Club flyers who are moving on from a first trainer want a radio-controlled electric motor glider: three channels, a relaxed climb, then long gliding on a still evening. They buy it ready to fly from a model dealer, who must be able to repair it and sell batteries for it. It is a middle-priced product. It should look built rather than moulded, and survive a learner's landings.

It flies on dry days from a hard strip or closely mown grass. It travels by car, so the wing must come off without tools. It should also give way rather than break when a tip hits the ground. The battery must be changed with the wing in place.

The maker is a small model-aircraft workshop that cuts flat stock and assembles by hand. It has no budget for moulds. Its wood comes in 915 mm lengths, and it stocks no balsa.

| Need | Target or limit |
|---|---|
| Yearly volume | 150 |
| Span, length | at most 2,000 mm, 1,100 mm |
| Flying mass | at most 1,000 g |
| Slowest steady flight | 8 m/s or less |
| Supply and motor rating | 11.1 V, 155 W |
| Full-power running on one pack | at least 8 min |
| Hardest manoeuvre | full up elevator at 20 m/s |
| Landing | 3 g; flat drop of 100 mm without lasting bend |
| Nose-in | battery held at 30 g |
| Propeller to floor, fuselage level | at least 10 mm |
| Dealers' battery | 3 cells, 2,200 mAh, 105 × 34 × 25 mm, 181 g, XT60 plug |
| Dealers' transmitters | 2.4 GHz |

**Design reasoning**

**What the flying asks of the airframe**

I design for 891 g, or 8.7 N. At 20 m/s the air pressure is 245 Pa. A wing of 0.31 m² at a lift coefficient of 1.1 then lifts 245 × 0.31 × 1.1 = 84 N, nearly ten times the weight. Half of that is 42 N. The half wing's own inertia relieves about 12 N, so 30 N acts 414 mm out and puts 12.4 N m on the centre joint. That sizes the wing.

On the ground, 3 g is 26 N on the main wheels. A 100 mm drop brings 0.891 × 9.81 × 0.1 = 0.87 J. In a nose-in at 30 g the battery pushes forward with 0.181 × 30 × 9.81 = 53 N.

**Four panels, and a rudder that banks**

Three channels leave two for steering. Ailerons would put a servo and its lead into a wing that comes off after every outing. I use rudder and elevator instead, and let dihedral turn yaw into bank: 2.5° a side at the centre and 10° more at each break. Nothing is wired in the wing.

At the 2,000 mm limit each panel would be 500 mm long, and a 915 mm strip would yield only one. Panels of 457 mm let one inner and one outer edge strip come from each length. The span is 1,803 mm. The chord is 180 mm, tapering to 142 mm at the tip. Slowest flight is √(2 × 8.7 / (1.225 × 0.31 × 1.1)) = 6.5 m/s.

**A light wing without balsa**

Moulded foam needs a mould. A solid cedar wing averaging 10 mm thick would weigh over 1 kg alone. That leaves ribs, spar and film. Cedar is the lightest wood to hand but heavier than balsa, so I use it thin: 2 mm ribs with lightening slots (3 mm at the joints and tips), 1 mm webs, and nose sheeting of 0.8 mm above and 0.6 mm below. Sheeting, leading edge, caps and webs close a box against twist. Polyester film of 0.04 mm covers the whole frame.

The inner caps are spruce, 10 × 3 mm, 17.3 mm deep overall. Where the centre braces end, 64 mm out, the moment is 30 × 0.35 = 10.5 N m. The caps' section modulus is 360 mm³, so they see 29 MPa. Spruce crushes at roughly 35 MPa, so there is little to spare.

Two 4 mm birch plywood braces cross the centre: 12,400 / (8 × 17.2² / 6) = 31 MPa. At each break the outer panel brings about 14 N × 0.22 m = 3.1 N m, and one 2 mm brace again sees 31 MPa. Such plywood breaks in bending at about 60 MPa.

**A wing held by rubber**

Bolts need a tool and tear out when a tip strikes. Two heavy rubber bands cross the wing between 4 mm aluminium dowels, and two more run straight back outside them. Each crossed 60 mm band is stretched 4.1 times. At a shear modulus of 0.4 MPa, a 6 × 2 mm strand pulls 0.4 × (4.1 − 0.06) × 12 = 19 N. The straight ones, stretched 3.9 times, pull almost as much. I estimate that the crossed pair alone would keep the leading edge seated to about 10 g, barely above the pull-up, and one snapped band could then drop the model on someone. All four hold to about 20 g, and any three to about 15 g. The second pair also makes the wing slower to give way when a tip strikes. With 38 N from each band, a dowel bends at 38 × (2.4 + 7.4) / 5.5 = 68 MPa, a quarter of its yield. Polyester tape takes the bands' rub, and a 1.2 mm wire protects the trailing edge where they turn down.

**One long box from nose to tail**

A moulded pod on a boom is out for want of a mould. The sides are 1.5 mm cedar and about 890 mm long, so each comes from one sheet. Plywood doublers of 1.5 mm stiffen them from the firewall to just behind the wing. Tabs set the formers, floor and tray square without a jig.

The tail surfaces are plain 2.5 mm cedar sheet with rounded edges. At 486 mm across, tailplane and elevator have about 15% of the wing's area. The long arm lets them be that small, and overall length is 995 mm.

**Keeping the battery where it belongs**

The pack lies on a 3 mm plywood floor between two 4 × 10 mm plywood bars. With 53 N spread over its 34 mm width, the front bar bends at about 17 MPa across the 52 mm bay. The pack can be set 20 mm further aft, which moves the balance point by 20 × 181 / 891 = 4 mm. I expect that point about 54 mm behind the leading edge.

Set aft, the pack would have only the strap to keep it from running forward into the bar in a nose-in, and a crushed lithium pack can burn. A 19.5 mm spacer, glued up from 3 and 4 mm plywood, therefore fills the gap. No floor lies there, so it hooks over the front bar, and lifts off through the hatch to let pack and controller out. Its two cheeks stand 13 mm from the walls, so the bar sees 26.5 × 13 / 26.7 = 13 MPa. With the pack forward, the spacer hangs on the rear bar, within reach when the wing is off.

A hatch that uncovered the whole pack, even when slid aft, would run into the bend of the nose deck. Mine is 98 mm long and uncovers 61 mm of the pack, which tilts up and slides out forward by a pull tab.

**Power within the motor's rating**

A 2212 outrunner of 1,400 rpm/V and 155 W drives an 8 × 4 propeller directly. At 15 A it gives about 0.09 N m. Unchecked, I expect this propeller to draw 18 A. The 30 A controller is therefore set to 12 A input, or 133 W at 11.1 V. Using 80% of the pack gives 2.2 × 0.8 / 12 × 60 = 8.8 min; at 15 A it would be only 7 min.

The motor sits on a 2 mm aluminium cross on a 3 mm plywood firewall. Its leads pass through a notch below, and slots beside it admit cooling air. There is enough slack to lift the plugs out through the hatch.

**Moving the tail**

Two 9 g class servos of 0.2 N m sit under the wing. Steel pushrods of 1.2 mm run in nylon tubes to ball links.

- **Elevator:** the ball is 17.25 mm from the hinge line and the servo arm is 8 mm, so stalled torque is about 0.4 N m. The air load is 4 N at about 18 mm, or 0.07 N m. A third of stall, 0.13 N m, covers that steadily.
- **Rudder:** the arm is 11 mm and the hinge is raked, so stalled torque is 0.26 N m and steady torque 0.085 N m. If 3 N acts at mid-chord, 36 mm back, it needs 0.11 N m. Full rudder at 20 m/s is for short use only.

**Wheels that bend before the fuselage does**

With a nosewheel the fuselage would stand level, leaving the propeller 12 mm of clearance. On a tailwheel it has 28 mm at rest. The main leg is one strap of 6061-T6, 2.5 mm thick and 32 mm wide at the root. At 3 g each wheel brings 13 N on an 83 mm lever: 13 × 83 / 33.3 = 32 MPa. It yields near 110 N a wheel, having stored an estimated 1.2 J. The tail leg is 2 mm spring wire with two coils.

**Making 150 a year**

Almost all wood is laser-cut flat, so shapes cost no tooling. Mainly edge strips, deck corners and tail edges go to the router. Thin sheeting is damped and ironed over the ribs. The strap is bent on a brake. Motor, servos, radio, wheels, hinges and links are bought, so dealers can replace them.

**Building and mending it**

Each wing panel is built up from its lower cap. The panels are joined on their braces, sheeted below, then covered with the lower film first. The fuselage grows from its left side: doubler, firewall, formers and trays, then the right side, bottom and decks. Tail, controls, wheels and power follow. The battery is plugged in last. Taking off the wing exposes servos and receiver. A dealer can glue broken wood and iron on new film.

**Check against the brief**

- **Volume:** not shown. No part made here needs a mould, but the hours of handwork in each glider must be worked out against 150 a year, and the price costed, before release.
- **Span and length:** met, 1,803 and 995 mm.
- **Mass:** met by estimate. The design figure is 891 g, but cedar may bring it to about 945 g, only 55 g under the limit. The first glider is to be weighed, and lighter cedar picked if it is over.
- **Slowest flight:** met by calculation, 6.5 m/s.
- **Supply and rating:** 11.1 V met. The motor's 155 W is missed with the 8 × 4 propeller: the 12 A limit holds it to 133 W, but with the limit unset it would take 18 A, or 200 W.
- **Running time:** met by calculation, 8.8 min.
- **Pull-up:** spar and braces meet it by calculation. The bands' grip is to be tested, and each new batch of rubber pull-tested.
- **Landing:** the strap meets 3 g. The 100 mm drop is to be tested; the tail leg has the least in hand.
- **Nose-in:** met by calculation, with 17 MPa in the bar when the pack lies against it and 13 MPa when the spacer stands between. If the spacer is forgotten with the pack aft, only the strap keeps the pack from running forward into the bar. That danger stays open: the aft setting needs a stop that cannot be left out, or must be given up.
- **Propeller clearance:** met standing, 12 mm level, but long grass will catch it. In the 100 mm drop the legs may spread enough to use up most of that; to be tested.
- **Wing off without tools, battery change with wing on:** met; the bands unhook by hand, and the pack comes out through the 98 mm hatch ahead of the wing. That the wing gives way when a tip strikes is to be tested.
- **Dealers' battery and radio:** battery met. The receiver works at 2.4 GHz, but must be bought to match the dealer's make of transmitter.

Two more hazards remain open. There is no fuse, so protection rests on the controller's cut-offs and on unplugging the pack. Neither guards against a short ahead of the controller, so a fuse must be chosen for the battery lead. The 12 A limit must be programmed, because a replacement controller left unset would overload the motor. A smaller propeller must therefore be found on the bench that draws at most 12 A unchecked, at some cost in climb.

The model that follows still has the 8 × 4 propeller, no fuse and a spacer that can be left out. Please don't put the glider on sale until all three are put right.

design.py (build123d, millimetres) builds the pieces and their assembly, and ends with product, the parts list, where each made piece names the folder of its shop programs. Its other words: bodies: what moves as one, the first standing still; joins: how the copies of a body hold; joints: a tree, each at 0 in the pose drawn; holds_by: the pair that keeps a setting, or hand, or load; loops: pins that close a linkage; rolls: how it runs on the floor; cables: drawn only; order: each copy with the way it comes from, and how far; show: about six seconds of the product at work; along: threaded on before the wire is fixed; flexes: a piece that bends as the hinge; bends: pressed aside as the other moves; yearly: how many are made in a year; spec: the ratings, loads, sizes and flows of such a product; turn: leaves its place by turning; drives: what moves each axis; balances: it walks, flies, swims or balances. Part 1 of 4:

FILE: design.py
"""Three-channel electric motor glider: film-covered wooden airframe, polyhedral wing on rubber bands, tail-dragger undercarriage."""

import math
from functools import cache

from build123d import *

# Airframe sizes: x toward the left wing, y aft from the wing's leading edge, z up from the fuselage bottom.

SIDES = (1, -1)  # left, right

# Wing
PANEL = 457  # each of the four panels, 18 inches
BAYS = 7
ROOT_CHORD, TIP_CHORD, TIP_SWEEP = 180, 142, 18
DIHEDRAL, BREAK, INCIDENCE = 2.5, 10, 2.5
WING_Z = 62.5  # the flat underside, at the leading edge
# The section, from the flat underside round the nose: radius, slope at the arc's end, straight after it at root and tip
SECTION = [(40, 168, 0.3, 0.3), (2.5, 52, 0.3, 0.3), (8, 36, 0.3, 0.3), (16, 22, 11, 0.3), (34, 10, 14, 0.3), (100, 0, 0, 0), (240, -5.5, 6, 0.3), (300, -11, 0, 0)]
UNDER, CHIN, NOSE, BROW, CREST, TAIL = 180, 168, 90, 36, 0, SECTION[-1][1]  # slopes at which coverings begin and end
EDGE_T = 1.2  # thickness at the trailing edge
LEADING_W, LEADING_STOCK, TRAILING_W = 5, 10, 14
RIB_T, END_RIB_T, TIP_T = 2, 3, 2
RIB_TENON, NOSE_TENON, NOTCH_W, GUSSET = 2.5, 1, 2.1, 16
RIB_HOLES = [(0.185, 0.13), (0.48, 0.18), (0.68, 0.14)]  # place and length, as parts of the chord
RIB_RIM = 3
SPAR_REAR, CAP_WIDTHS, CAP_T, CAP_GAP = 62, {"inner": 10, "outer": 6}, 3, 0.08
WEB_T = 1
CENTRE_BRACE_T, BREAK_BRACE_T = 4, 2  # birch plywood
SHEET_T, LOWER_SHEET_T, SHEET_SLOPE, LOWER_SHEET_SLOPE = 0.8, 0.6, 34, 169.2  # with the spar they close the nose into a torsion box
REBATE, REBATE_SLOPES, REBATE_GLUE = 2, (30, 172), 0.06  # the ledges on the leading edge that the sheeting laps
GUARD_L = 100  # a wire as thick as the trailing edge, let into it under the bands
GLUE = 0.1  # room left at joints that are sanded to fit
FILM_T, FILM_GLUE, FILM_LAP = 0.04, 0.01, 5  # adhesive-backed polyester covering film, ironed on the frame and shrunk taut
TAPE_T, TAPE_FRONT, TAPE_REAR, BREAK_TAPE = 0.06, 80, 80, 12
BAND_D, BAND_SPREAD, BAND_CUT = 2, 1.3, 0.45  # its strand, half the pitch of its two strands, and how far it rounds off a corner
BAND_STATIONS = (5, 11, 20, 33, 49, 66, 84, 108, 142)  # where it bears, along the skin
BAND_ROW = 5  # the straight pair lies this far outside the ends of the crossed pair
PITCH = PANEL / BAYS
TAPER = PANEL - 1 - TIP_T  # the outer panel, up to its tip plate
SPAR_FRONT = {panel: SPAR_REAR - width for panel, width in CAP_WIDTHS.items()}
FILM_OUT = 2 * (FILM_GLUE + FILM_T)  # over a lap
TAPE_OUT = FILM_OUT + FILM_GLUE + TAPE_T

# Fuselage
WIDTH, SKIN_T, DOUBLER_T, LINER_T = 58, 1.5, 1.5, 3
CHEEK = [(-215, SKIN_T, 100), (-252, 4, 8), (-252, 20, 12)]  # y, z and radius of the nose cheek's corners
CHEEK_TOP_Y, CHEEK_TOP_R = -231, 36
NOSE_SLOPE, NOSE_KNEE_Y, NOSE_TOP, NOSE_R = 9.5, -27, 71.5, 300
SEAT_FRONT, SEAT_REAR = -0.6, 181
REAR_DECK_Z, REAR_DECK_END_Z = 55.5, 37.5
DECK_ROUND = 1  # the fuselage's top corners, as round as the thin cedar allows
WAIST_Y, WAIST_ANGLE, WAIST_R, END_Y = 205, 2.4, 300, 638
FIREWALL_Y, FIREWALL_T, THRUST_Z, DOWN_THRUST = -212, 3, 21, 2
SCREW_SLOT_W, AIR_INLET, AIR_INLET_X, LEAD_NOTCH = 7, (16, 7), 20, (11, 5)
HATCH_Y, HATCH_L, HATCH_GAP, NOSE_CAP_L = -101, 99, 0.4, 14
PAD_T, HATCH_RIM, HATCH_END, RAIL_L, LEDGE_L = 2, 6, 16, 16, 16
MAGNET_D, MAGNET_BACK = 6, 6
FORMER_T, FORMER_RIM, TAB_H, TAB_Z = 1.5, 6, 12, 36
FORMER_YS = (SEAT_REAR, 285, 385, 563, 609)
SIDE_TABS, SMALL_TAB, TONGUE = (240, 335, 440, 545, 625), 10, 4  # the bottom takes the tabs of sides and formers, and so keeps the boom straight
SADDLE_T, PEG_D, PEG_YS = 2, 3, (582, 626)  # under the tailplane
DOUBLER_END = 196
DOUBLER_WINDOWS = [(-157, -110), (-100, -46), (10, 44), (52, 86), (100, 170)]
DOUBLER_RIM, DOUBLER_SILL = 8, 24
FLOOR, FLOOR_Z, FLOOR_T, FLOOR_TABS, TAB_L = (-126, -46), 15, 3, (-112, -60), 16
FLOOR_WINDOW, STOP_T, STOP_Z, STOP_H, STOP_TAB = (-94, -56), 4, 22, 10, 6
TRAY_Y, TRAY_L, TRAY_T, SERVO_RAIL_W, SERVO_RAIL_T, SERVO_NOTCH = 126, 52, 3, 8, 5, (8, 4)
GRIP_END, GRIP_T = 104, 1.5
DOWEL_D, DOWEL_WALL, DOWEL_L = 4, 0.8, 100
DOWELS = [(-20, 57), (188, 42)]
HALF = WIDTH / 2
LEDGE_Y = 2 * MAGNET_BACK - HATCH_L - LEDGE_L / 2  # along the deck from the hinge
INSIDE = HALF - SKIN_T - DOUBLER_T

# Tail
TAIL_T, TAIL_ROUND, TAIL_CORNER = 2.5, 1, 3  # plain sheet, its grain along the hinge lines
TAIL_SPAN, TAIL_Z, ELEVATOR_Y = 486, 34, 642
TAILPLANE_ROOT, TAILPLANE_TIP, ELEVATOR_ROOT, ELEVATOR_TIP = 74, 45, 43, 30
RUDDER_Y, RUDDER_Z, RAKE, FIN_HINGE_L, FIN_FOOT_Y = 573, 37, 24, 132, 474
RUDDER_CORNERS = [(636, 39, 30), (657, 45, 4), (718, 186, 2), (667, 186, 60)]  # y, z and radius
FIN_POST = (520, 556)
FILLET_W, FILLET_FRONT = 4, 480
HINGE_GAP, HINGE_W, HINGE_LEAF, HINGE_T, HINGE_KNUCKLE, HINGE_PIN = 1, 10, 7, 0.5, 1.8, 0.8
HINGE_SLOT_T, HINGE_SLOT_DEPTH, HINGE_SAW_D = 0.6, 7.3, 20
ELEVATOR_HINGES, RUDDER_HINGES = (-190, -60, 60, 190), (38, 70, 102)
HORN_BASE, HORN_BASE_T, HORN_BLADE_T, HORN_HOLES, HORN_HOLE_D = (11, 5, 19), 1.5, 1.6, (10, 13, 16), 1.5
HORN_SCREWS, HORN_SCREW_D, HORN_SCREW_L, HORN_BOSS_H, BACKPLATE_T = [(-3.3, 10.5), (3.3, 15.5)], 2, 8, 5, 1
RUDDER_BALL, ELEVATOR_BALL = 18, 4  # along their hinge lines
HORN_SKEW = 33  # the rudder's horn is turned off the raked hinge into line with its rod
ELEVATOR_THROW, RUDDER_THROW = 15, 30
TAIL_FACE = TAIL_T / 2
TAIL_FRONT, TAIL_SEAT = ELEVATOR_Y - TAILPLANE_ROOT, TAIL_Z - TAIL_FACE
HATCH_HINGE_W, HATCH_HINGE_LEAF, HATCH_HINGE_T, HATCH_HINGE_KNUCKLE, HATCH_SCREW_X, HATCH_SCREW_Y, HATCH_OPEN = 16, 13.5, 0.7, 2.4, 5, 10, 165

# Controls: 9 g class servos with a 21-tooth spline
SERVO_X, SERVO_Y, SERVO_PLAY = 15.7, 120, 0.5
SERVO_L, SERVO_W, SERVO_UP, SERVO_DOWN, SERVO_AXIS = 22.8, 12.2, 6.8, 15.9, 6.1
SERVO_EARS, SERVO_EAR_T, SERVO_HOLES, SERVO_BOSS, SERVO_BOSS_H, SPLINE_D, SPLINE_H = 32.3, 2.5, 27.8, 11.6, 4, 4.8, 3
ARM_T, ELEVATOR_ARM, RUDDER_ARM = 1.5, 8, 11
CONNECTOR_D, CONNECTOR_H, CONNECTOR_HOLE_Z, CONNECTOR_NECK, CONNECTOR_PLAY, CONNECTOR_STUD = 5, 6.5, 2.4, 2.5, 0.05, 4
ROD_D, ROD_TIP = 1.2, 10
BALL_D, BALL_PLAY, BALL_RISE, BALL_TOP, BALL_COLLAR, BALL_SCREW_L = 4.8, 0.03, 3, 1.9, 3.2, 10  # M2 ball link; heights from the ball's centre
LINK_EYE, LINK_T, LINK_SHANK, LINK_THREAD = 7.2, 2.6, 3.8, (5, 12)  # lengths from the ball's centre
COUPLER_D, COUPLER_STUD, COUPLER_END, ROD_END = 2.4, (6, 14), 21, 15
ELEVATOR_KNEE_Y, RUDDER_KNEE_Y, ROD_SWEEP = 148, 470, 200
TUBE_D, TUBE_WALL, TUBE_FRONT, ELEVATOR_TUBE_END, RUDDER_TUBE_END = 3.2, 0.6, 177, 590, 510
TRAY_Z = SKIN_T + 1 + SERVO_DOWN
SERVO_MID = SERVO_L / 2 - SERVO_AXIS
ARM_TOP = SERVO_UP + SERVO_BOSS_H + SPLINE_H + 1.2
ROD_Z = TRAY_Z + ARM_TOP + 0.1 + CONNECTOR_HOLE_Z

# Power: 2212 outrunner with M3 holes at 16 and 19 mm, on a cross with a 34 mm hole circle
CROSS_T, CROSS_DISC, CROSS_PCD, CROSS_ARM, CROSS_BORE = 2, 26, 34, 7, 7
MOTOR_HOLES = [(9.5, 0), (-9.5, 0), (0, 8), (0, -8)]
MOTOR_D, MOTOR_BASE_H, RING_Z, RING_H, RING_WALL, CAP_H, SHAFT_D, SHAFT_TOP = 27.5, 6, 6.5, 14, 0.9, 6, 3.17, 38.5
STATOR_D, STATOR_Z, STACK, TUBE_OD, BEARING_D, BEARING_W = 22, 8, 12, 9, 7, 3
COLLET_Z, COLLET_D, DRIVER_Z, DRIVER_D, STUD_D, PROP_Z, NUT_D, NUT_L = 28.5, 6.5, 35, 12, 5, 41, 9, 15
PROP_D, PROP_PITCH, PROP_HUB_D, PROP_HUB_T, PROP_ANGLE = 203, 102, 15, 8, 22
BLADE = [(5, 8, 5), (14, 10.5, 3.6), (26, 15, 2.6), (42, 19, 2.1), (58, 19.5, 1.8), (74, 17, 1.5), (88, 13, 1.2), (98, 9.5, 1), (PROP_D / 2, 6, 0.8)]  # radius, chord, thickness
BATTERY, BATTERY_Y, STRAP_Y, STRAP_W, STRAP_T = (34, 105, 25), -110, -112, 16, 1  # 3 cells, 2200 mAh
BATTERY_SLIDE, BATTERY_PLAY, BATTERY_TILT = 20, 0.5, 12  # it may be set this far aft of its front stop, for balance
SPACER_L, SPACER_FACE_T, SPACER_LIP, SPACER_CHEEK_X = BATTERY_SLIDE - BATTERY_PLAY, 3, 3, 13  # it fills the gap ahead of a pack that is set aft
PULL_TAB, PULL_TAB_X, PULL_TAB_T = (12, 30), 8, 0.3
BALANCE_PLUG, BALANCE_X, BALANCE_Y = (12.4, 7.5, 5.7), -8, -130  # JST XH, four pins
CONTROLLER, CONTROLLER_Y, CONTROLLER_TILT, RECEIVER, RECEIVER_Y, MOUNT_PAD_T = (26, 55, 10), -154.5, 20, (22, 40, 8), 48, 1.5
POWER_PLUG, POWER_PLUG_ENDS, POWER_PLUG_Y, POWER_PLUG_Z, POWER_PINS = (15.5, 8), (-15, 8), -195, 27, 7.2  # XT60
BULLET_D, BULLET_L, BULLET_XS, BULLET_YS = 4.6, 16, (15.5, 19.5, 23.5), (-136, -119, -136)  # 3.5 mm bullet pairs
MOTOR_LOOP, MOTOR_LEAD_Y = (6, -82), 6.5  # the centre of the motor leads' slack loop under the floor, and where they leave the motor
CORE_BEND, CORE_PITCH = 9.5, 3.3  # a power lead's least radius, and its spacing in the firewall's notch
SERVO_PLUG, PIN, PIN_PITCH, PIN_ROW_Y, AERIAL_L = (2.4, 7.6, 14), 0.64, 2.54, 13, 31  # three pins at 2.54 mm
POWER_CORE, SIGNAL_CORE, RIBBON = 3, 1.2, 1.3  # 16 and 26 AWG, and the pitch of a servo lead's cores
BATTERY_Z = FLOOR_Z + FLOOR_T
BATTERY_FRONT, BATTERY_REAR = BATTERY_Y - BATTERY[1] / 2, BATTERY_Y + BATTERY[1] / 2
STOP_YS = (BATTERY_FRONT - BATTERY_PLAY - STOP_T / 2, BATTERY_REAR + BATTERY_SLIDE + STOP_T / 2)
CONTROLLER_Z, RECEIVER_Z = SKIN_T + MOUNT_PAD_T, SKIN_T + GRIP_T + MOUNT_PAD_T

# Undercarriage
MAIN_WHEEL, TAIL_WHEEL = (52, 17, 24), (38, 14, 16)  # diameter, width of the tyre, rim
TRACK, AXLE_Y, AXLE_Z, TAIL_AXLE_Y, TAIL_AXLE_Z = 224, -27, -68, 622, -29
HUB_OUT, HUB_IN, AXLE_L, WHEEL_PLAY, TAIL_WHEEL_PLAY = 8, 12, 30, 0.3, 0.2  # the main wheels are 20 over the hub
SLEEVE_D, SLEEVE_WALL, SLEEVE_L = 5, 0.9, HUB_OUT + HUB_IN + 2 * WHEEL_PLAY
GEAR_PLATE, GEAR_PLATE_T = (-42, 7), 4
LEG_T, LEG_R, LEG_ROOT, LEG_FOOT, LEG_SHOULDER_X, LEG_KNEE_Z, LEG_TOE = 2.5, 7.5, 32, 22, 30, -53, 8
GEAR_SCREWS = (34, 18)
TAIL_WIRE_D, TAIL_WIRE_R, TAIL_LEG_Y, TAIL_LEG_X, TAIL_HOOK_X, TAIL_HOOK_Z = 2, 4, 597, -13, 7, 9
COILS, COIL_R, COIL_Z, COIL_PITCH, COIL_ARCS, TAIL_AXLE_END, COLLAR_D, COLLAR_L = 2, 5, -8, 2.3, 24, 12, 7, 4
TAIL_PLATE, TAIL_PLATE_T, CLAMP, CLAMP_T, CLAMP_SCREWS = (21, 24), 2, (8, 21), 1, 13  # the plate is glued up from two
TAIL_SHIM_T, TAIL_WASHER = TAIL_WIRE_D - SKIN_T, (2.2, 5, 0.3)  # skin and shim together are as thick as the wire

# Fasteners
M2_CLEAR, M3_CLEAR, WASHER_T, NUT_H, LOCK_NUT_H = 2.2, 3.4, 0.5, 2.4, 4
TEE_NUTS = {3: (10, 0.8, 4, 2.8), 2: (7, 0.6, 2.8, 1.8)}  # flange, its thickness, barrel and its length
TEE_HOLE, SMALL_TEE_HOLE = (TEE_NUTS[size][2] + GLUE for size in (3, 2))
SERVO_PILOT = 1.5
LEG_X = TRACK / 2 - HUB_IN - WHEEL_PLAY - WASHER_T - LEG_T / 2
LEG_Y = AXLE_Y - LEG_FOOT / 2  # the strap's straight front edge
LEG_Z = SKIN_T - GEAR_PLATE_T - LEG_T / 2
BASE = (Align.CENTER, Align.CENTER, Align.MIN)


def tan(angle):
    return math.tan(math.radians(angle))


def heading(slope):
    return Vector(math.cos(math.radians(slope)), math.sin(math.radians(slope)))


def rounded(corners, radii, close=False):
    """A wire through the corners, each rounded with its radius."""
    corners, ends, edges = [Vector(c) for c in corners], [], []
    for k, (corner, radius) in enumerate(zip(corners, radii)):
        back, on = (corners[k - 1] - corner).normalized(), (corners[(k + 1) % len(corners)] - corner).normalized()
        reach = radius / tan(back.get_angle(on) / 2) if radius else 0
        ends.append((corner + back * reach, corner + on * reach, -back))
    for k, (start, end, way) in enumerate(ends):
        if radii[k]:
            edges.append(Edge.make_tangent_arc(start, way, end))
        if close or k + 1 < len(ends):
            edges.append(Edge.make_line(end, ends[(k + 1) % len(ends)][0]))
    return Wire(edges)


def outline(corners):
    """The face inside corners (u, v) or (u, v, radius)."""
    face = Face(rounded([c[:2] for c in corners], [c[2] if len(c) > 2 else 0 for c in corners], close=True))
    return face if face.normal_at().Z > 0 else -face


def patch(u0, u1, v0=-200, v1=200):
    return outline([(u0, v0), (u1, v0), (u1, v1), (u0, v1)])


def plate(profile, thickness, plane=Plane.XY, both=False):
    """A flat piece: the profile on that plane, extruded along its normal or to both sides."""
    with BuildPart() as piece:
        with BuildSketch(plane):
            add(profile)
        extrude(amount=thickness / 2 if both else thickness, dir=plane.z_dir, both=both)
    return piece.part


def turned(corners):
    """A round piece about z, from the corners (r, z) of its half section."""
    with BuildPart() as piece:
        with BuildSketch(Plane.XZ):
            add(outline(corners))
        revolve(axis=Axis.Z)
    return piece.part


def wire_form(path, diameter, wall=0):
    with BuildPart() as piece:
        with BuildSketch(Plane(path @ 0, z_dir=path % 0)):
            Circle(diameter / 2)
            if wall:
                Circle(diameter / 2 - wall, mode=Mode.SUBTRACT)
        sweep(path=path)
    return piece.part


def other_hand(piece):
    return mirror(piece, Plane.YZ)


# ---------------------------------------------------------------- wing section; f runs from 0 at the root to 1 at the tip


def leading_y(f):
    return TIP_SWEEP * f


def trailing_y(f):
    return leading_y(f) + ROOT_CHORD + (TIP_CHORD - ROOT_CHORD) * f


def section_arcs(f):
    """Centre, radius, first and last slope of each arc. The straight on the crest makes up the chord."""
    arcs, point, slope = [], Vector(), UNDER
    for radius, end, root, tip in SECTION:
        centre = point - heading(slope + 90) * radius
        arcs.append((centre, radius, slope, end))
        point, slope = centre + heading(end + 90) * radius + heading(end) * (root + (tip - root) * f), end
    shift = leading_y(f) - (arcs[1][0].X - arcs[1][1])
    crest = trailing_y(f) - shift - point.X - (point.Y - EDGE_T) / tan(-TAIL)
    return [(centre + Vector(shift + crest * (first <= CREST), 0), radius, first, last) for centre, radius, first, last in arcs]


def crest_end(f):
    return next(centre + Vector(0, radius) for centre, radius, first, last in section_arcs(f) if first == CREST)


def spar_top(f):
    return crest_end(f).Y - SHEET_T - CAP_GAP


def on_skin(f, slope, off):
    """The point off outside the wood where the section has that slope."""
    return next(centre + heading(slope + 90) * (radius + off) for centre, radius, first, last in section_arcs(f) if last <= slope <= first)


def contour(f, off, high, low, under=None, over=None):
    """The section's edges from slope high to slope low, off outside the wood; straights run back from them to y = under and y = over."""
    edges = []
    for centre, radius, first, last in section_arcs(f):
        first, last = min(first, high), max(last, low)
        if first > last:
            start, middle, end = (centre + heading(s + 90) * (radius + off) for s in (first, (first + last) / 2, last))
            if edges or under:
                edges.append(Edge.make_line(edges[-1] @ 1 if edges else (under, -off), start))
            edges.append(Edge.make_three_point_arc(start, middle, end))
    if over:
        on_wood = end - heading(low + 90) * off
        edges.append(Edge.make_line(end, end + heading(low) * ((over - on_wood.X) / heading(low).X)))
    return edges


def hem_arc(f):
    """Centre, radius, first and last slope of the covering's turn round the trailing edge."""
    radius = EDGE_T * heading(TAIL).X / (1 + heading(TAIL).X)
    return Vector(trailing_y(f), radius), radius, TAIL + 360, UNDER


def hem(f, off):
    """Its edges: the lap on top of the trailing edge, and the turn."""
    centre, radius, first, last = hem_arc(f)
    start, middle, end = (centre + heading(s + 90) * (radius + off) for s in (first, (first + last) / 2, last))
    return [Edge.make_line(start - heading(TAIL) * FILM_LAP, start), Edge.make_three_point_arc(start, middle, end)]


def section_face(f, off=0):
    edges = contour(f, off, UNDER, TAIL, trailing_y(f), trailing_y(f))
    return -Face(Wire([*edges, Edge.make_line(edges[-1] @ 1, edges[0] @ 0)]))


def covered_face(f, off):
    edges, turn = contour(f, off, UNDER, TAIL, trailing_y(f)), hem(f, off)[1]
    return -Face(Wire([*edges, Edge.make_line(edges[-1] @ 1, turn @ 0), turn]))


def layer(f, inner, outer, high, low, under=None, over=None, hemmed=False):
    """The section of a covering between two offsets."""
    inside, outside = (hem(f, off) * hemmed + contour(f, off, high, low, under, over) for off in (inner, outer))
    return Face(Wire([*inside, Edge.make_line(inside[-1] @ 1, outside[-1] @ 1), *outside, Edge.make_line(outside[0] @ 0, inside[0] @ 0)]))


def nose_sheet(f):
    return dict(inner=-SHEET_T, outer=0, high=SHEET_SLOPE, low=CREST, over=crest_end(f).X)


def lower_sheet(f):
    return dict(inner=-LOWER_SHEET_T, outer=0, high=UNDER, low=LOWER_SHEET_SLOPE, under=SPAR_REAR)


def centre_sheet(f):
    return dict(inner=-SHEET_T, outer=0, high=CREST, low=TAIL, over=trailing_y(f) - TRAILING_W)


def lower_film(f):
    """It goes on first, and is turned up round both edges."""
    return dict(inner=FILM_GLUE, outer=FILM_GLUE + FILM_T, high=UNDER, low=BROW, under=trailing_y(f), hemmed=True)


def upper_film(f):
    """It laps the lower film round the nose and on the trailing edge."""
    return dict(inner=FILM_OUT - FILM_T, outer=FILM_OUT, high=CHIN, low=TAIL, over=trailing_y(f))


def cut_plane(x, mitre=0, bevel=0):
    """A saw cut through (x, 0, 0), which moves along x by tan(mitre) times y and tan(bevel) times z."""
    return Plane((x, 0, 0), z_dir=(1, -tan(mitre), -tan(bevel)))


def strip(profile, start, end):
    """A length of one section along x, between two cuts (x, mitre, bevel)."""
    with BuildPart() as piece:
        with BuildSketch(Plane.YZ.offset(start[0] - 10)):
            add(profile)
        extrude(amount=end[0] - start[0] + 20, dir=(1, 0, 0))
        split(bisect_by=cut_plane(*start), keep=Keep.TOP)
        split(bisect_by=cut_plane(*end), keep=Keep.BOTTOM)
    return piece.part


def inner_cuts(z=0, gap=0):
    """The inner panel's joint faces, for a strip whose origin lies z above the underside."""
    return (z * tan(DIHEDRAL) + gap, 0, DIHEDRAL), (PANEL - z * tan(BREAK / 2) - gap, 0, -BREAK / 2)


def outer_cuts(sweep):
    """The outer panel's joint and tip faces, for a strip that is swept back by that angle."""
    return (0, sweep, BREAK / 2), (TAPER / heading(sweep).X, sweep, 0)


def tapered(cover, gap):
    with BuildPart() as piece:
        loft([Plane.YZ.offset(f * TAPER) * layer(f, **cover(f)) for f in (0, 1)], ruled=True)
        split(bisect_by=cut_plane(gap, 0, BREAK / 2), keep=Keep.TOP)
    return piece.part


LEADING_SWEEP = math.degrees(math.atan(leading_y(1) / TAPER))
TRAILING_SWEEP = math.degrees(math.atan((trailing_y(1) - trailing_y(0)) / TAPER))
CAP_FALL = math.degrees(math.atan((spar_top(0) - spar_top(1)) / TAPER))
RIB_XS = [PITCH * k for k in range(1, BAYS)]
CENTRE_X = PITCH + RIB_T / 2  # the centre sheeting ends on the first rib

# ---------------------------------------------------------------- wing pieces


def rib_profile(f, front, rear, panel, sheeted=False, spare=0):
    """A rib between y = front and rear, let down for the sheeting and notched for that panel's spar caps."""
    chord = trailing_y(f) - leading_y(f)
    with BuildSketch() as rib:
        add(section_face(f, -spare))
        add(layer(f, -LOWER_SHEET_T - spare, 1, UNDER, CHIN, under=SPAR_REAR), mode=Mode.SUBTRACT)
        if sheeted:
            add(layer(f, -SHEET_T - spare, 1, SECTION[1][1], TAIL, over=trailing_y(f) - TRAILING_W), mode=Mode.SUBTRACT)
            add(patch(SPAR_REAR, trailing_y(f) - TRAILING_W, -1, SHEET_T + spare), mode=Mode.SUBTRACT)
        else:
            add(layer(f, -SHEET_T - spare, 1, SECTION[1][1], CREST, over=crest_end(f).X + GLUE), mode=Mode.SUBTRACT)
        add(patch(SPAR_FRONT[panel], SPAR_REAR, -1, LOWER_SHEET_T + CAP_T + spare), mode=Mode.SUBTRACT)
        add(patch(SPAR_FRONT[panel], SPAR_REAR, spar_top(f) - CAP_T - spare), mode=Mode.SUBTRACT)
        add(patch(front, rear), mode=Mode.INTERSECT)
        for place, length in RIB_HOLES:  # lightening holes
            y, length = leading_y(f) + place * chord, length * chord
            nose = y < SPAR_REAR
            shallow = y + (-length if nose else length) / 4
            top = (section_face(f) & patch(shallow, shallow + 0.1)).bounding_box().max.Y - SHEET_T * (sheeted or nose)
            bottom = LOWER_SHEET_T if nose else SHEET_T * sheeted
            with Locations((y, (top + bottom) / 2)):
                SlotOverall(length, round(top - bottom - 2 * RIB_RIM, 1), mode=Mode.SUBTRACT)
    return rib.sketch


def whole_rib(f, panel, sheeted=False):
    return plate(rib_profile(f, leading_y(f) + LEADING_W - NOSE_TENON, trailing_y(f) - TRAILING_W + RIB_TENON, panel, sheeted), RIB_T, Plane.YZ, both=True)


def joint_rib(f, front, rear, sheeted=False):
    return plate(rib_profile(f, front, rear, "inner", sheeted, GLUE), END_RIB_T, Plane.YZ, both=True)


def make_inner_rib():
    return whole_rib(0, "inner")


def make_centre_rib():
    return whole_rib(0, "inner", sheeted=True)


def make_outer_rib(number):
    return whole_rib((number * PITCH + RIB_T / 2) / TAPER, "outer")


def make_tip_rib():
    return plate(rib_profile(1, leading_y(1) + LEADING_W, trailing_y(1) - TRAILING_W, "outer"), END_RIB_T, Plane.YZ, both=True)


def make_root_nose_rib():
    return joint_rib(0, LEADING_W, SPAR_FRONT["inner"] - CENTRE_BRACE_T, sheeted=True)


def make_root_tail_rib():
    return joint_rib(0, SPAR_REAR + CENTRE_BRACE_T, ROOT_CHORD - TRAILING_W, sheeted=True)


def make_break_nose_rib():
    f = 1.4 * END_RIB_T / TAPER
    return joint_rib(f, leading_y(f) + LEADING_W, SPAR_FRONT["inner"])


def make_break_tail_rib():
    f = 1.2 * END_RIB_T / TAPER
    return joint_rib(f, SPAR_REAR + BREAK_BRACE_T, trailing_y(f) - TRAILING_W)


GUSSET_SWEEPS = {"inner": 0, "break": TRAILING_SWEEP, "tip": -TRAILING_SWEEP}


def make_gusset(kind):
    """In the corner between the trailing edge and a panel's end rib."""
    along = heading(GUSSET_SWEEPS[kind]) * GUSSET
    return plate(outline([(0, 0), (0, -GUSSET), (1, -GUSSET), (along.X, along.Y - 1), (along.X, along.Y)]), RIB_T, both=True)


def make_tip_plate():
    return plate(covered_face(1, FILM_OUT), TIP_T, Plane.YZ, both=True)


CAP_ZS = {"lower": LOWER_SHEET_T + CAP_T / 2, "upper": spar_top(0) - CAP_T / 2}
CAP_CUTS = {  # start and end of each spar cap, about its own middle line
    "inner lower": inner_cuts(CAP_ZS["lower"]),
    "inner upper": inner_cuts(CAP_ZS["upper"]),
    "outer lower": ((CAP_ZS["lower"] * tan(BREAK / 2), 0, BREAK / 2), (TAPER, 0, 0)),
    "outer upper": ((CAP_ZS["upper"] * tan(BREAK / 2), 0, BREAK / 2 - CAP_FALL), (TAPER, 0, -CAP_FALL)),
}


def make_spar_cap(kind):
    half = CAP_WIDTHS[kind.split()[0]] / 2
    return strip(patch(-half, half, -CAP_T / 2, CAP_T / 2), *CAP_CUTS[kind])


def web(inboard, outboard, short=0):
    half = (PITCH - RIB_T - GLUE) / 2
    return plate(outline([(-half, LOWER_SHEET_T), (half - short, LOWER_SHEET_T), (half - short, spar_top(outboard)), (-half, spar_top(inboard))]), WEB_T, Plane.XZ, both=True)


def make_inner_web():
    return web(0, 0)


def make_outer_web(number):
    """The last one ends at the tip rib."""
    return web(number * PITCH / TAPER, (number + 1) * PITCH / TAPER, (number == BAYS - 1) * (PANEL - RIB_T / 2 - TAPER + END_RIB_T))


def brace(angle, outboard_top, thickness):
    """A vee across a joint, one bay to each side of it."""
    reach, half = PITCH - RIB_T / 2 - GLUE, angle / 2
    low, high = ([heading(90 - half) * z - heading(-half) * reach, Vector(0, z / heading(half).X), heading(90 + half) * end + heading(half) * reach]
                 for z, end in ((LOWER_SHEET_T, LOWER_SHEET_T), (spar_top(0) - GLUE, outboard_top - GLUE)))
    return plate(outline([(c.X, c.Y) for c in low + high[::-1]]), thickness, Plane.XZ, both=True)


def make_centre_brace():
    return brace(2 * DIHEDRAL, spar_top(0), CENTRE_BRACE_T)


def make_break_brace():
    return brace(BREAK, spar_top(PITCH / TAPER), BREAK_BRACE_T)


def make_band_guard():
    return wire_form(guard_path(), EDGE_T)


def guard_path():
    end = heading(DIHEDRAL) * GUARD_L / 2
    return rounded([(-end.X, 0, end.Y), (0, 0, 0), (end.X, 0, end.Y)], [0, 10 * EDGE_T, 0])


def rebate_corners():
    """The inner corner of the upper and of the lower rebate."""
    floors = [(on_skin(0, slope, -sheet - REBATE_GLUE), slope) for slope, sheet in zip(REBATE_SLOPES, (SHEET_T, LOWER_SHEET_T))]
    return [point + heading(slope) * ((LEADING_W - REBATE - point.X) / heading(slope).X) for point, slope in floors]


def leading_profile():
    with BuildSketch() as profile:
        add(section_face(0) & patch(-1, LEADING_W))
        for (y, z, _), slope, out in zip(rebate_corners(), REBATE_SLOPES, (LEADING_STOCK, -LEADING_STOCK)):
            add(outline([(y, z), (y + LEADING_W, z + LEADING_W * tan(slope)), (y + LEADING_W, z + out), (y, z + out)]), mode=Mode.SUBTRACT)
    return profile.sketch.face()


def leading_notches(sweep):
    """Where each rib meets the strip, along it."""
    return [(x + (LEADING_W - NOSE_TENON / 2) * heading(sweep).Y) / heading(sweep).X for x in RIB_XS]


def leading_edge(cuts, sweep):
    with BuildPart() as edge:
        add(strip(leading_profile(), *cuts))
        with Locations(*[(x, LEADING_W) for x in leading_notches(sweep)]):
            Box(NOTCH_W, 2 * NOSE_TENON, 2 * LEADING_STOCK, mode=Mode.SUBTRACT)
    return edge.part


def make_left_inner_leading_edge():
    return leading_edge(inner_cuts(), 0)


def make_right_inner_leading_edge():
    return other_hand(make_left_inner_leading_edge())


def make_left_outer_leading_edge():
    return leading_edge(outer_cuts(LEADING_SWEEP), LEADING_SWEEP)


def make_right_outer_leading_edge():
    return other_hand(make_left_outer_leading_edge())


TRAILING_PROFILE = [(-TRAILING_W, 0), (0, 0), (0, EDGE_T), (-TRAILING_W, EDGE_T + TRAILING_W * tan(-TAIL))]


def trailing_notches(sweep):
    """Where the notch for each rib ends, and the way that it opens."""
    return [Rot(0, 0, -sweep) * Pos(x, x * tan(sweep) - TRAILING_W + RIB_TENON + GLUE) for x in RIB_XS]


GUARD_NOTCH = (GUARD_L / 2 + NOTCH_W / 2, (NOTCH_W - EDGE_T) / 2)  # the centre of its round end


def trailing_edge(cuts, sweep, guarded=False):
    with BuildPart() as edge:
        add(strip(outline(TRAILING_PROFILE), *cuts))
        with BuildSketch():
            with Locations(*[notch * Pos(0, -TRAILING_W / 2) for notch in trailing_notches(sweep)]):
                SlotCenterToCenter(TRAILING_W, NOTCH_W, rotation=90)
            if guarded:
                SlotCenterPoint((0, GUARD_NOTCH[1]), GUARD_NOTCH, NOTCH_W)
        extrude(amount=TRAILING_W, both=True, mode=Mode.SUBTRACT)
    return edge.part


def make_left_inner_trailing_edge():
    return trailing_edge(inner_cuts(), 0, guarded=True)


def make_right_inner_trailing_edge():
    return other_hand(make_left_inner_trailing_edge())


def make_left_outer_trailing_edge():
    return trailing_edge(outer_cuts(TRAILING_SWEEP), TRAILING_SWEEP)


def make_right_outer_trailing_edge():
    return other_hand(make_left_outer_trailing_edge())


def make_left_inner_sheeting():
    return strip(layer(0, **nose_sheet(0)), *inner_cuts(gap=GLUE))


def make_right_inner_sheeting():
    return other_hand(make_left_inner_sheeting())


def make_left_outer_sheeting():
    return tapered(nose_sheet, GLUE)


def make_right_outer_sheeting():
    return other_hand(make_left_outer_sheeting())


def make_left_centre_sheeting():
    return strip(layer(0, **centre_sheet(0)), inner_cuts(gap=GLUE)[0], (CENTRE_X, 0, 0))


def make_right_centre_sheeting():
    return other_hand(make_left_centre_sheeting())


def make_inner_lower_sheeting():
    half = PANEL / 2 - GLUE
    return strip(layer(0, **lower_sheet(0)), (-half, 0, 0), (half, 0, 0))


def make_left_outer_lower_sheeting():
    return tapered(lower_sheet, GLUE)


def make_right_outer_lower_sheeting():
    return other_hand(make_left_outer_lower_sheeting())


def make_rear_belly_sheet():
    half = (CENTRE_X - GLUE) / 2
    return plate(patch(-half, half, SPAR_REAR + CENTRE_BRACE_T, ROOT_CHORD - TRAILING_W), SHEET_T)


def make_left_inner_upper_film():
    return strip(layer(0, **upper_film(0)), *inner_cuts(gap=FILM_GLUE))


def make_right_inner_upper_film():
    return other_hand(make_left_inner_upper_film())


def make_left_inner_lower_film():
    return strip(layer(0, **lower_film(0)), *inner_cuts(gap=FILM_GLUE))


def make_right_inner_lower_film():
    return other_hand(make_left_inner_lower_film())


def make_left_outer_upper_film():
    return tapered(upper_film, FILM_GLUE)


def make_right_outer_upper_film():
    return other_hand(make_left_outer_upper_film())


def make_left_outer_lower_film():
    return tapered(lower_film, FILM_GLUE)


def make_right_outer_lower_film():
    return other_hand(make_left_outer_lower_film())


def tape(angle, front, rear):
    """Wound round a joint of that angle, over the ends of the films on both sides."""
    sleeve = (covered_face(0, TAPE_OUT) - covered_face(0, TAPE_OUT - TAPE_T)).face()
    with BuildPart() as wrap:
        add(Rot(0, -angle / 2, 0) * strip(sleeve, (0, 0, angle / 2), (front, 0, 0)))
        split(bisect_by=Plane((front / 2, 0, 0), z_dir=(ROOT_CHORD, (front - rear) / 2, 0)), keep=Keep.BOTTOM)
        mirror(about=Plane.YZ)
    return wrap.part


def make_joint_tape():
    """It also takes the rub of the bands."""
    return tape(2 * DIHEDRAL, TAPE_FRONT, TAPE_REAR)


def make_break_tape():
    return tape(BREAK, BREAK_TAPE, BREAK_TAPE)


WING = Pos(0, 0, WING_Z) * Rot(-INCIDENCE, 0, 0)


def wing_band(side, lift, straight=False):
    """A stretched loop from the front dowel on that side, across the wing, to the rear dowel on the other, or straight back to the same side."""
    top = Wire(contour(0, TAPE_OUT + BAND_D / 2 + 2 * GLUE, NOSE, TAIL, over=ROOT_CHORD + EDGE_T + 0.5))
    over = [top.position_at(d, position_mode=PositionMode.LENGTH) for d in (*BAND_STATIONS, top.length)]
    reach, wrap = HALF + BAND_D / 2 + BAND_SPREAD + GLUE + BAND_ROW * straight, (DOWEL_D + BAND_D) / 2 / heading(30).X

    def strand(apart):
        for point in over:
            across = reach * (1 if straight else max(-1, min(1, (ROOT_CHORD - 2 * point.X) / (ROOT_CHORD - 6)))) + apart
            bridge = lift * max(0, min(1, (48 - abs(point.X - ROOT_CHORD / 2)) / 36))  # over the other band
            yield (WING * Pos(side * across, point.X, point.Y + abs(across) * tan(DIHEDRAL) + bridge)).position

    def bight(dowel, x, wing):
        toward = math.degrees(math.atan2(wing.Z - dowel[1], wing.Y - dowel[0]))
        return [Vector(x, *dowel) + Vector(0, heading(toward + turn).X, heading(toward + turn).Y) * wrap for turn in (90, 150, 210, 270)]

    out, back = list(strand(BAND_SPREAD)), list(strand(-BAND_SPREAD))
    corners = [*bight(DOWELS[0], side * reach, out[0])[::-1], *out, *bight(DOWELS[1], (side if straight else -side) * reach, out[-1])[::-1], *back[::-1]]
    legs = [(corners[k - 1] - corner, corners[(k + 1) % len(corners)] - corner) for k, corner in enumerate(corners)]
    radii = [min(0.45 * min(a.length, b.length) * tan(a.get_angle(b) / 2), BAND_CUT / (1 / heading(a.get_angle(b) / 2).Y - 1)) for a, b in legs]
    loop = rounded(corners, radii, close=True).order_edges()
    with BuildPart() as band:
        for half in (loop[:len(loop) // 2], loop[len(loop) // 2:]):
            add(wire_form(Wire(half), BAND_D))
    return band.part


def make_lower_wing_band():
    return wing_band(1, 0)


def make_upper_wing_band():
    return wing_band(-1, BAND_D + GLUE)


def make_left_wing_band():
    return wing_band(1, 0, straight=True)


def make_right_wing_band():
    return wing_band(-1, 0, straight=True)


# ---------------------------------------------------------------- fuselage

REAR_SLOPE = math.degrees(math.atan((REAR_DECK_Z - REAR_DECK_END_Z) / (TAIL_FRONT - SEAT_REAR)))
NOSE_DECK = Pos(0, HATCH_Y, NOSE_TOP - (NOSE_KNEE_Y - HATCH_Y) * tan(NOSE_SLOPE)) * Rot(NOSE_SLOPE, 0, 0)  # on the deck, at the hatch's hinge
REAR_DECK = Pos(0, SEAT_REAR, REAR_DECK_Z) * Rot(-REAR_SLOPE, 0, 0)
FIREWALL = Pos(0, FIREWALL_Y, THRUST_Z) * Rot(90 + DOWN_THRUST, 0, 0)  # z forward along the thrust line
ELEVATOR = Pos(0, ELEVATOR_Y, TAIL_Z)  # x along the hinge line, y aft
FIN = Location(Plane.YZ)
RUDDER_HINGE = Pos(RUDDER_Y, RUDDER_Z) * Rot(0, 0, 90 - RAKE) * Rot(180, 0, 0)  # in the fin's plane
RUDDER = FIN * RUDDER_HINGE  # x up the hinge line, y aft, z to the right
BALL_X = HORN_BLADE_T / 2 + BALL_RISE  # each ball stands over its hinge line, beside the horn's blade
ELEVATOR_HORN = Pos(ELEVATOR_BALL - BALL_X, 0) * Rot(0, 180, 0)  # in the plane of its surface
RUDDER_HORN = RUDDER_HINGE * Pos(RUDDER_BALL, 0) * Rot(0, 0, -HORN_SKEW) * Pos(-BALL_X, 0)
HORNS = [ELEVATOR * ELEVATOR_HORN * Pos(0, 0, TAIL_FACE), FIN * RUDDER_HORN * Pos(0, 0, TAIL_FACE)]
BALLS = [horn * Pos(side * BALL_X, 0, HORN_HOLES[-1]) * Rot(0, side * 90, 0) for horn, side in zip(HORNS, (-1, 1))]  # z away from the blade


def spot(place, x=0, y=0, z=0):
    return (place * Pos(x, y, z)).position


def nose_line(y):
    """The top edge of the sides under the nose deck."""
    return NOSE_TOP - (NOSE_KNEE_Y - y) * tan(NOSE_SLOPE) - SKIN_T / heading(NOSE_SLOPE).X


def seat_line(y):
    return WING_Z - y * tan(INCIDENCE) + INSIDE * tan(DIHEDRAL) - TAPE_OUT


def rear_line(y):
    return REAR_DECK_Z - (y - SEAT_REAR) * tan(REAR_SLOPE) - SKIN_T / heading(REAR_SLOPE).X


def half_width(y):
    return HALF - max(0, y - WAIST_Y) * tan(WAIST_ANGLE)


def waist(start, end, side=1):
    """The corners of the fuselage's plan on one side."""
    return [(side * HALF, start), (side * HALF, WAIST_Y, WAIST_R), (side * half_width(end), end)]


def side_profile():
    knee = NOSE_KNEE_Y + SKIN_T * tan(NOSE_SLOPE / 2)
    return outline([*CHEEK, (CHEEK_TOP_Y, nose_line(CHEEK_TOP_Y), CHEEK_TOP_R), (knee, NOSE_TOP - SKIN_T, NOSE_R - SKIN_T), (SEAT_FRONT, NOSE_TOP - SKIN_T),
                    (SEAT_FRONT, seat_line(SEAT_FRONT)), (SEAT_REAR, seat_line(SEAT_REAR)), (SEAT_REAR, rear_line(SEAT_REAR)),
                    (TAIL_FRONT, rear_line(TAIL_FRONT)), (TAIL_FRONT, TAIL_SEAT), (END_Y, TAIL_SEAT), (END_Y, SKIN_T)])


def ahead_of_firewall(behind=0):
    """In side view, all that lies ahead of a plane so far behind the firewall's face."""
    return Pos(FIREWALL_Y, THRUST_Z) * Rot(0, 0, DOWN_THRUST) * patch(-100, behind)


def make_left_side():
    inner_knee = WAIST_Y - SKIN_T * tan(WAIST_ANGLE / 2)
    with BuildPart() as side:
        with BuildSketch():
            add(outline([*waist(-300, END_Y + 10), (half_width(END_Y + 10) - SKIN_T / heading(WAIST_ANGLE).X, END_Y + 10), (HALF - SKIN_T, inner_knee, WAIST_R - SKIN_T), (HALF - SKIN_T, -300)]))
        extrude(amount=2 * NOSE_TOP)
        with BuildSketch(Plane.YZ):
            add(side_profile())
            with Locations(*[(y, SKIN_T) for y in SIDE_TABS]):
                Rectangle(TAB_L, 2 * SKIN_T)
            with Locations(*DOWELS):
                Circle(DOWEL_D / 2 + GLUE / 2, mode=Mode.SUBTRACT)
        extrude(amount=WIDTH, mode=Mode.INTERSECT)
    return side.part


def make_right_side():
    return other_hand(make_left_side())


def make_doubler():
    with BuildSketch() as doubler:
        add(side_profile() & patch(-300, DOUBLER_END))
        add(ahead_of_firewall(FIREWALL_T), mode=Mode.SUBTRACT)
        for front, rear in DOUBLER_WINDOWS:
            top = [(seat_line(y) if y > 0 else nose_line(y)) - DOUBLER_RIM for y in (front, rear)]
            add(outline([(front, DOUBLER_SILL, 5), (rear, DOUBLER_SILL, 5), (rear, top[1], 5), (front, top[0], 5)]), mode=Mode.SUBTRACT)
        with Locations(*DOWELS):
            Circle(DOWEL_D / 2 + GLUE / 2, mode=Mode.SUBTRACT)
        with Locations((SEAT_FRONT - FORMER_T / 2, TAB_Z), (SEAT_REAR + FORMER_T / 2, TAB_Z - TAB_H)):  # slots for the tabs
            Rectangle(FORMER_T + GLUE, TAB_H + 2 * GLUE, mode=Mode.SUBTRACT)
        with Locations(*[(y, FLOOR_Z + FLOOR_T / 2) for y in FLOOR_TABS]):
            Rectangle(TAB_L + 2 * GLUE, FLOOR_T + GLUE, mode=Mode.SUBTRACT)
        with Locations((TRAY_Y, TRAY_Z - TRAY_T / 2)):
            Rectangle(2 * TAB_L + 2 * GLUE, TRAY_T + GLUE, mode=Mode.SUBTRACT)
        with Locations(*[(y, STOP_Z + STOP_H / 2) for y in STOP_YS]):
            Rectangle(STOP_T + GLUE, STOP_TAB + 2 * GLUE, mode=Mode.SUBTRACT)
        deck = Pos(HATCH_Y, NOSE_DECK.position.Z) * Rot(0, 0, NOSE_SLOPE)
        with Locations(deck * Pos(HATCH_GAP + RAIL_L / 2, -SKIN_T)):
            Rectangle(RAIL_L + 2 * GLUE, 2 * PAD_T, mode=Mode.SUBTRACT)
        with Locations(deck * Pos(LEDGE_Y, -SKIN_T - 1.5 * PAD_T)):
            Rectangle(SMALL_TAB + 2 * GLUE, PAD_T + GLUE, mode=Mode.SUBTRACT)
    return plate(doubler.sketch, DOUBLER_T, Plane.YZ, both=True)


def make_cheek_liner():
    return plate(side_profile() & ahead_of_firewall(), LINER_T, Plane.YZ, both=True)


def make_firewall():
    bottom = (SKIN_T - THRUST_Z) / heading(DOWN_THRUST).X
    top = nose_line(FIREWALL_Y) - THRUST_Z - 2 * GLUE
    with BuildSketch() as wall:
        add(patch(SKIN_T - HALF, HALF - SKIN_T, bottom, top))
        SlotCenterToCenter(2 * MOTOR_HOLES[0][0], SCREW_SLOT_W, mode=Mode.SUBTRACT)  # room for the heads of the motor's screws
        SlotCenterToCenter(2 * MOTOR_HOLES[2][1], SCREW_SLOT_W, rotation=90, mode=Mode.SUBTRACT)
        with GridLocations(2 * AIR_INLET_X, 0, 2, 1):  # cooling air for controller and battery enters beside the motor
            SlotOverall(*AIR_INLET, rotation=90, mode=Mode.SUBTRACT)
        with PolarLocations(CROSS_PCD / 2, 4, 45):
            Circle(TEE_HOLE / 2, mode=Mode.SUBTRACT)
        with Locations((0, bottom)):
            RectangleRounded(LEAD_NOTCH[0], 2 * LEAD_NOTCH[1], 2, mode=Mode.SUBTRACT)
    return plate(wall.sketch, FIREWALL_T, Plane.XY.offset(-FIREWALL_T))


def make_front_former():
    top = NOSE_TOP - SKIN_T
    with BuildSketch() as former:
        add(patch(-INSIDE, INSIDE, SKIN_T, top))
        with Locations((0, TAB_Z)):
            Rectangle(2 * (INSIDE + DOUBLER_T), TAB_H)
        RectangleRounded(2 * (INSIDE - FORMER_RIM), 2 * (top - 3 * FORMER_RIM), FORMER_RIM, mode=Mode.SUBTRACT)
    return plate(former.sketch, FORMER_T, Plane.XZ)


def rod_corners(servo_side, arm, knee_y, ball):
    """A pushrod: straight aft from its connector, then a gentle sweep toward the ball; it ends in the coupler."""
    x = servo_side * (SERVO_X - arm)
    knee = Vector(x, knee_y, ROD_Z)
    return [Vector(x, SERVO_Y - ROD_TIP, ROD_Z), knee, ball.position + (knee - ball.position).normalized() * ROD_END]


ELEVATOR_ROD = rod_corners(1, ELEVATOR_ARM, ELEVATOR_KNEE_Y, BALLS[0])
RUDDER_ROD = rod_corners(-1, RUDDER_ARM, RUDDER_KNEE_Y, BALLS[1])


def on_rod(rod, y):
    a, b = rod[:2] if y < rod[1].Y else rod[1:3]
    return a + (b - a) * ((y - a.Y) / (b.Y - a.Y))


def make_rear_former(number):  # the fourth holds the front of the tailplane's saddle, and the fifth stands under it
    y = FORMER_YS[number - 1] + FORMER_T
    half, top = INSIDE if number == 1 else half_width(y) - SKIN_T, rear_line(y) if y < TAIL_FRONT else TAIL_SEAT - SADDLE_T
    tubes = [on_rod(rod, y - FORMER_T / 2) for rod, end in ((ELEVATOR_ROD, ELEVATOR_TUBE_END), (RUDDER_ROD, RUDDER_TUBE_END)) if y < end]
    sill, lintel = SKIN_T + FORMER_RIM - 2, min([top, *(tube.Z for tube in tubes)]) - FORMER_RIM
    with BuildSketch() as former:
        add(patch(-half, half, SKIN_T, top))
        with Locations((0, SKIN_T)):
            Rectangle(SMALL_TAB, 2 * SKIN_T)
        if number == 1:
            with Locations((0, TAB_Z - TAB_H)):
                Rectangle(2 * (INSIDE + DOUBLER_T), TAB_H)
        if number == 4:
            with Locations((0, TAIL_SEAT - SADDLE_T / 2)):
                Rectangle(SMALL_TAB + 2 * GLUE, SADDLE_T + GLUE, mode=Mode.SUBTRACT)
        with Locations((0, (sill + lintel) / 2)):  # the cooling air leaves through these windows and the open tail
            RectangleRounded(2 * (half - FORMER_RIM + 2), lintel - sill, 3, mode=Mode.SUBTRACT)
        for tube in tubes:
            with Locations((tube.X, tube.Z)):
                Circle(TUBE_D / 2 + GLUE, mode=Mode.SUBTRACT)
    return plate(former.sketch, FORMER_T, Plane.XZ)

def make_tail_saddle():  # the tailplane is glued on it, centred and set square by two pegs
    edge = [(half_width(y) - SKIN_T / heading(WAIST_ANGLE).X, y) for y in (FORMER_YS[3] + FORMER_T, END_Y)]
    with BuildSketch() as saddle:
        add(outline([*edge, *[(-x, y) for x, y in edge[::-1]]]))
        with Locations((0, edge[0][1])):
            Rectangle(SMALL_TAB, 2 * FORMER_T)
        with Locations(*[(0, y) for y in PEG_YS]):
            Circle(PEG_D / 2 + GLUE / 2, mode=Mode.SUBTRACT)
    return plate(saddle.sketch, SADDLE_T)


def make_tail_peg():
    with BuildPart() as peg:
        Cylinder(PEG_D / 2, SADDLE_T + TAIL_T, align=BASE)
    return peg.part


def make_battery_floor():  # solid between the strap's slots
    with BuildSketch() as floor:
        add(patch(-INSIDE, INSIDE, *FLOOR))
        with Locations(*[(0, y) for y in FLOOR_TABS]):
            Rectangle(2 * (INSIDE + DOUBLER_T), TAB_L)
        with Locations(*[(side * (BATTERY[0] + FLOOR_T - GLUE) / 2, STRAP_Y) for side in SIDES]):
            SlotOverall(STRAP_W + FLOOR_T + 1, FLOOR_T, rotation=90, mode=Mode.SUBTRACT)
        with Locations((0, sum(FLOOR_WINDOW) / 2)):
            RectangleRounded(BATTERY[0] - 8, FLOOR_WINDOW[1] - FLOOR_WINDOW[0], FORMER_RIM, mode=Mode.SUBTRACT)
    return plate(floor.sketch, FLOOR_T)


def make_battery_stop():  # a bar across the bay at each end of the pack
    with BuildSketch() as stop:
        Rectangle(2 * INSIDE, STOP_H)
        Rectangle(2 * (INSIDE + DOUBLER_T), STOP_TAB)
    return plate(stop.sketch, STOP_T, Plane.XZ, both=True)


def make_spacer_cheek():
    """It hooks over a battery stop from above."""
    half, top = STOP_T / 2, STOP_H + SPACER_LIP
    front, rear = -half - SPACER_LIP, half + SPACER_L - SPACER_FACE_T
    return plate(outline([(front, 0), (-half, 0), (-half, STOP_H), (half, STOP_H), (half, 0), (rear, 0), (rear, top), (front, top)]), STOP_T, Plane.YZ, both=True)


def make_spacer_face():  # the pack bears on it
    return plate(patch(-BATTERY[0] / 2, BATTERY[0] / 2, 0, STOP_H + SPACER_LIP), SPACER_FACE_T, Plane.XZ)


SERVO_SCREWS = [(side * SERVO_X, SERVO_Y + SERVO_MID + end * SERVO_HOLES / 2) for side in SIDES for end in (-1, 1)]


def make_servo_tray():
    """A servo goes down in the middle of the window, its lead through the notch, and then slides to its side."""
    with BuildSketch() as tray:
        with Locations((0, TRAY_Y)):
            Rectangle(2 * INSIDE, TRAY_L)
            Rectangle(2 * (INSIDE + DOUBLER_T), 2 * TAB_L)
        with Locations((0, SERVO_Y + SERVO_MID)):
            Rectangle(2 * SERVO_X + SERVO_W + SERVO_PLAY, SERVO_L + SERVO_PLAY, mode=Mode.SUBTRACT)
        with Locations((0, SERVO_Y - SERVO_AXIS - SERVO_PLAY / 2)):
            RectangleRounded(SERVO_NOTCH[0], 2 * SERVO_NOTCH[1], 2, mode=Mode.SUBTRACT)
        with Locations(*SERVO_SCREWS):
            Circle(SERVO_PILOT / 2, mode=Mode.SUBTRACT)
    return plate(tray.sketch, TRAY_T)


def make_servo_rail():  # under the tray, for the servos' screws to bite in
    edge = (SERVO_L + SERVO_PLAY) / 2
    with BuildSketch() as rail:
        add(patch(GLUE - INSIDE, INSIDE - GLUE, edge, edge + SERVO_RAIL_W))
        with Locations((0, edge)):
            RectangleRounded(SERVO_NOTCH[0], 2 * SERVO_NOTCH[1], 2, mode=Mode.SUBTRACT)
        with Locations(*[(side * SERVO_X, SERVO_HOLES / 2) for side in SIDES]):
            Circle(SERVO_PILOT / 2, mode=Mode.SUBTRACT)
    return plate(rail.sketch, SERVO_RAIL_T)


def make_front_bottom():
    with BuildSketch() as bottom:
        add(patch(-HALF, HALF, FIREWALL_Y, GEAR_PLATE[0]))
        with Locations((0, GEAR_PLATE[0])):  # a tongue into the gear plate
            Rectangle(TAB_L, 2 * TONGUE)
    return plate(bottom.sketch, SKIN_T)


GEAR_SCREW_SPOTS = [(side * GEAR_SCREWS[0] / 2, LEG_Y + (LEG_ROOT + end * GEAR_SCREWS[1]) / 2) for side in SIDES for end in (-1, 1)]
CLAMP_SPOTS = [(0, TAIL_LEG_Y + end * CLAMP_SCREWS / 2) for end in (-1, 1)]
COIL_TURN = 360 * COILS + math.degrees(math.atan2(TAIL_AXLE_Y - TAIL_LEG_Y - COIL_R, COIL_Z - TAIL_AXLE_Z) + math.asin(COIL_R / math.hypot(TAIL_AXLE_Y - TAIL_LEG_Y - COIL_R, COIL_Z - TAIL_AXLE_Z)))
TAIL_DROP_X = TAIL_LEG_X + COIL_PITCH * COIL_TURN / 360


def make_gear_plate():
    with BuildSketch() as gear:
        add(patch(-HALF, HALF, *GEAR_PLATE))
        with Locations(*[(0, y) for y in GEAR_PLATE]):
            Rectangle(TAB_L + 2 * GLUE, 2 * (TONGUE + GLUE), mode=Mode.SUBTRACT)
        with Locations(*GEAR_SCREW_SPOTS):
            Circle(TEE_HOLE / 2, mode=Mode.SUBTRACT)
    return plate(gear.sketch, GEAR_PLATE_T)


def foot_slot():
    """The tail leg's foot lies in it."""
    return Pos((TAIL_DROP_X + TAIL_HOOK_X) / 2, TAIL_LEG_Y) * SlotOverall(TAIL_HOOK_X - TAIL_DROP_X + TAIL_WIRE_D + GLUE, TAIL_WIRE_D + GLUE, mode=Mode.PRIVATE)


def make_rear_bottom():
    with BuildSketch() as bottom:
        add(outline([*waist(GEAR_PLATE[1], END_Y), *waist(GEAR_PLATE[1], END_Y, -1)[::-1]]))
        with Locations((0, GEAR_PLATE[1])):
            Rectangle(TAB_L, 2 * TONGUE)
        with Locations(*[Pos(side * half_width(y), y) * Rot(0, 0, side * WAIST_ANGLE) for y in SIDE_TABS for side in SIDES]):
            Rectangle(2 * SKIN_T, TAB_L + 2 * GLUE, mode=Mode.SUBTRACT)
        with Locations(*[(0, y + FORMER_T / 2) for y in FORMER_YS]):
            Rectangle(SMALL_TAB + 2 * GLUE, FORMER_T + GLUE, mode=Mode.SUBTRACT)
        with Locations((0, sum(FIN_POST) / 2)):
            Rectangle(TAIL_T + GLUE, TAB_L + 2 * GLUE, mode=Mode.SUBTRACT)
        add(foot_slot(), mode=Mode.SUBTRACT)
        with Locations(*CLAMP_SPOTS):
            Circle(M2_CLEAR / 2, mode=Mode.SUBTRACT)
    return plate(bottom.sketch, SKIN_T)


def make_belly_doubler():  # where the hand holds it for a launch, so that the skin does not split along its grain
    return plate(patch(GLUE - INSIDE, INSIDE - GLUE, GEAR_PLATE[1], GRIP_END), GRIP_T)


def make_tail_shim():
    with BuildSketch() as shim:
        with Locations((0, TAIL_LEG_Y)):
            Rectangle(*TAIL_PLATE)
        add(foot_slot(), mode=Mode.SUBTRACT)
        with Locations(*CLAMP_SPOTS):
            Circle(M2_CLEAR / 2, mode=Mode.SUBTRACT)
    return plate(shim.sketch, TAIL_SHIM_T)


def make_tail_plate():
    with BuildSketch() as block:
        with Locations((0, TAIL_LEG_Y)):
            Rectangle(*TAIL_PLATE)
        with Locations((TAIL_HOOK_X - TAIL_WIRE_R / 2, TAIL_LEG_Y)):
            SlotCenterToCenter(TAIL_WIRE_R, TAIL_WIRE_D + GLUE, mode=Mode.SUBTRACT)
        with Locations(*CLAMP_SPOTS):
            Circle(SMALL_TEE_HOLE / 2, mode=Mode.SUBTRACT)
    return plate(block.sketch, TAIL_PLATE_T)


def deck_plate(profile):
    """A length of the fuselage's top, rounded along both sides."""
    with BuildPart() as deck:
        add(plate(profile, SKIN_T))
        fillet([edge for edge in deck.faces().sort_by(Axis.Z)[-1].outer_wire().edges() if abs((edge % 0.5).Y) > 0.5], DECK_ROUND)
    return deck.part


def make_nose_cap():
    return deck_plate(patch(-HALF, HALF, -HATCH_L - HATCH_GAP - NOSE_CAP_L, -HATCH_L - HATCH_GAP))


def hinge_screw_spots(way):
    return [(side * HATCH_SCREW_X, way * HATCH_SCREW_Y) for side in SIDES]


NOSE_KNEE = (NOSE_KNEE_Y - HATCH_Y) / heading(NOSE_SLOPE).X  # along the deck from the hinge
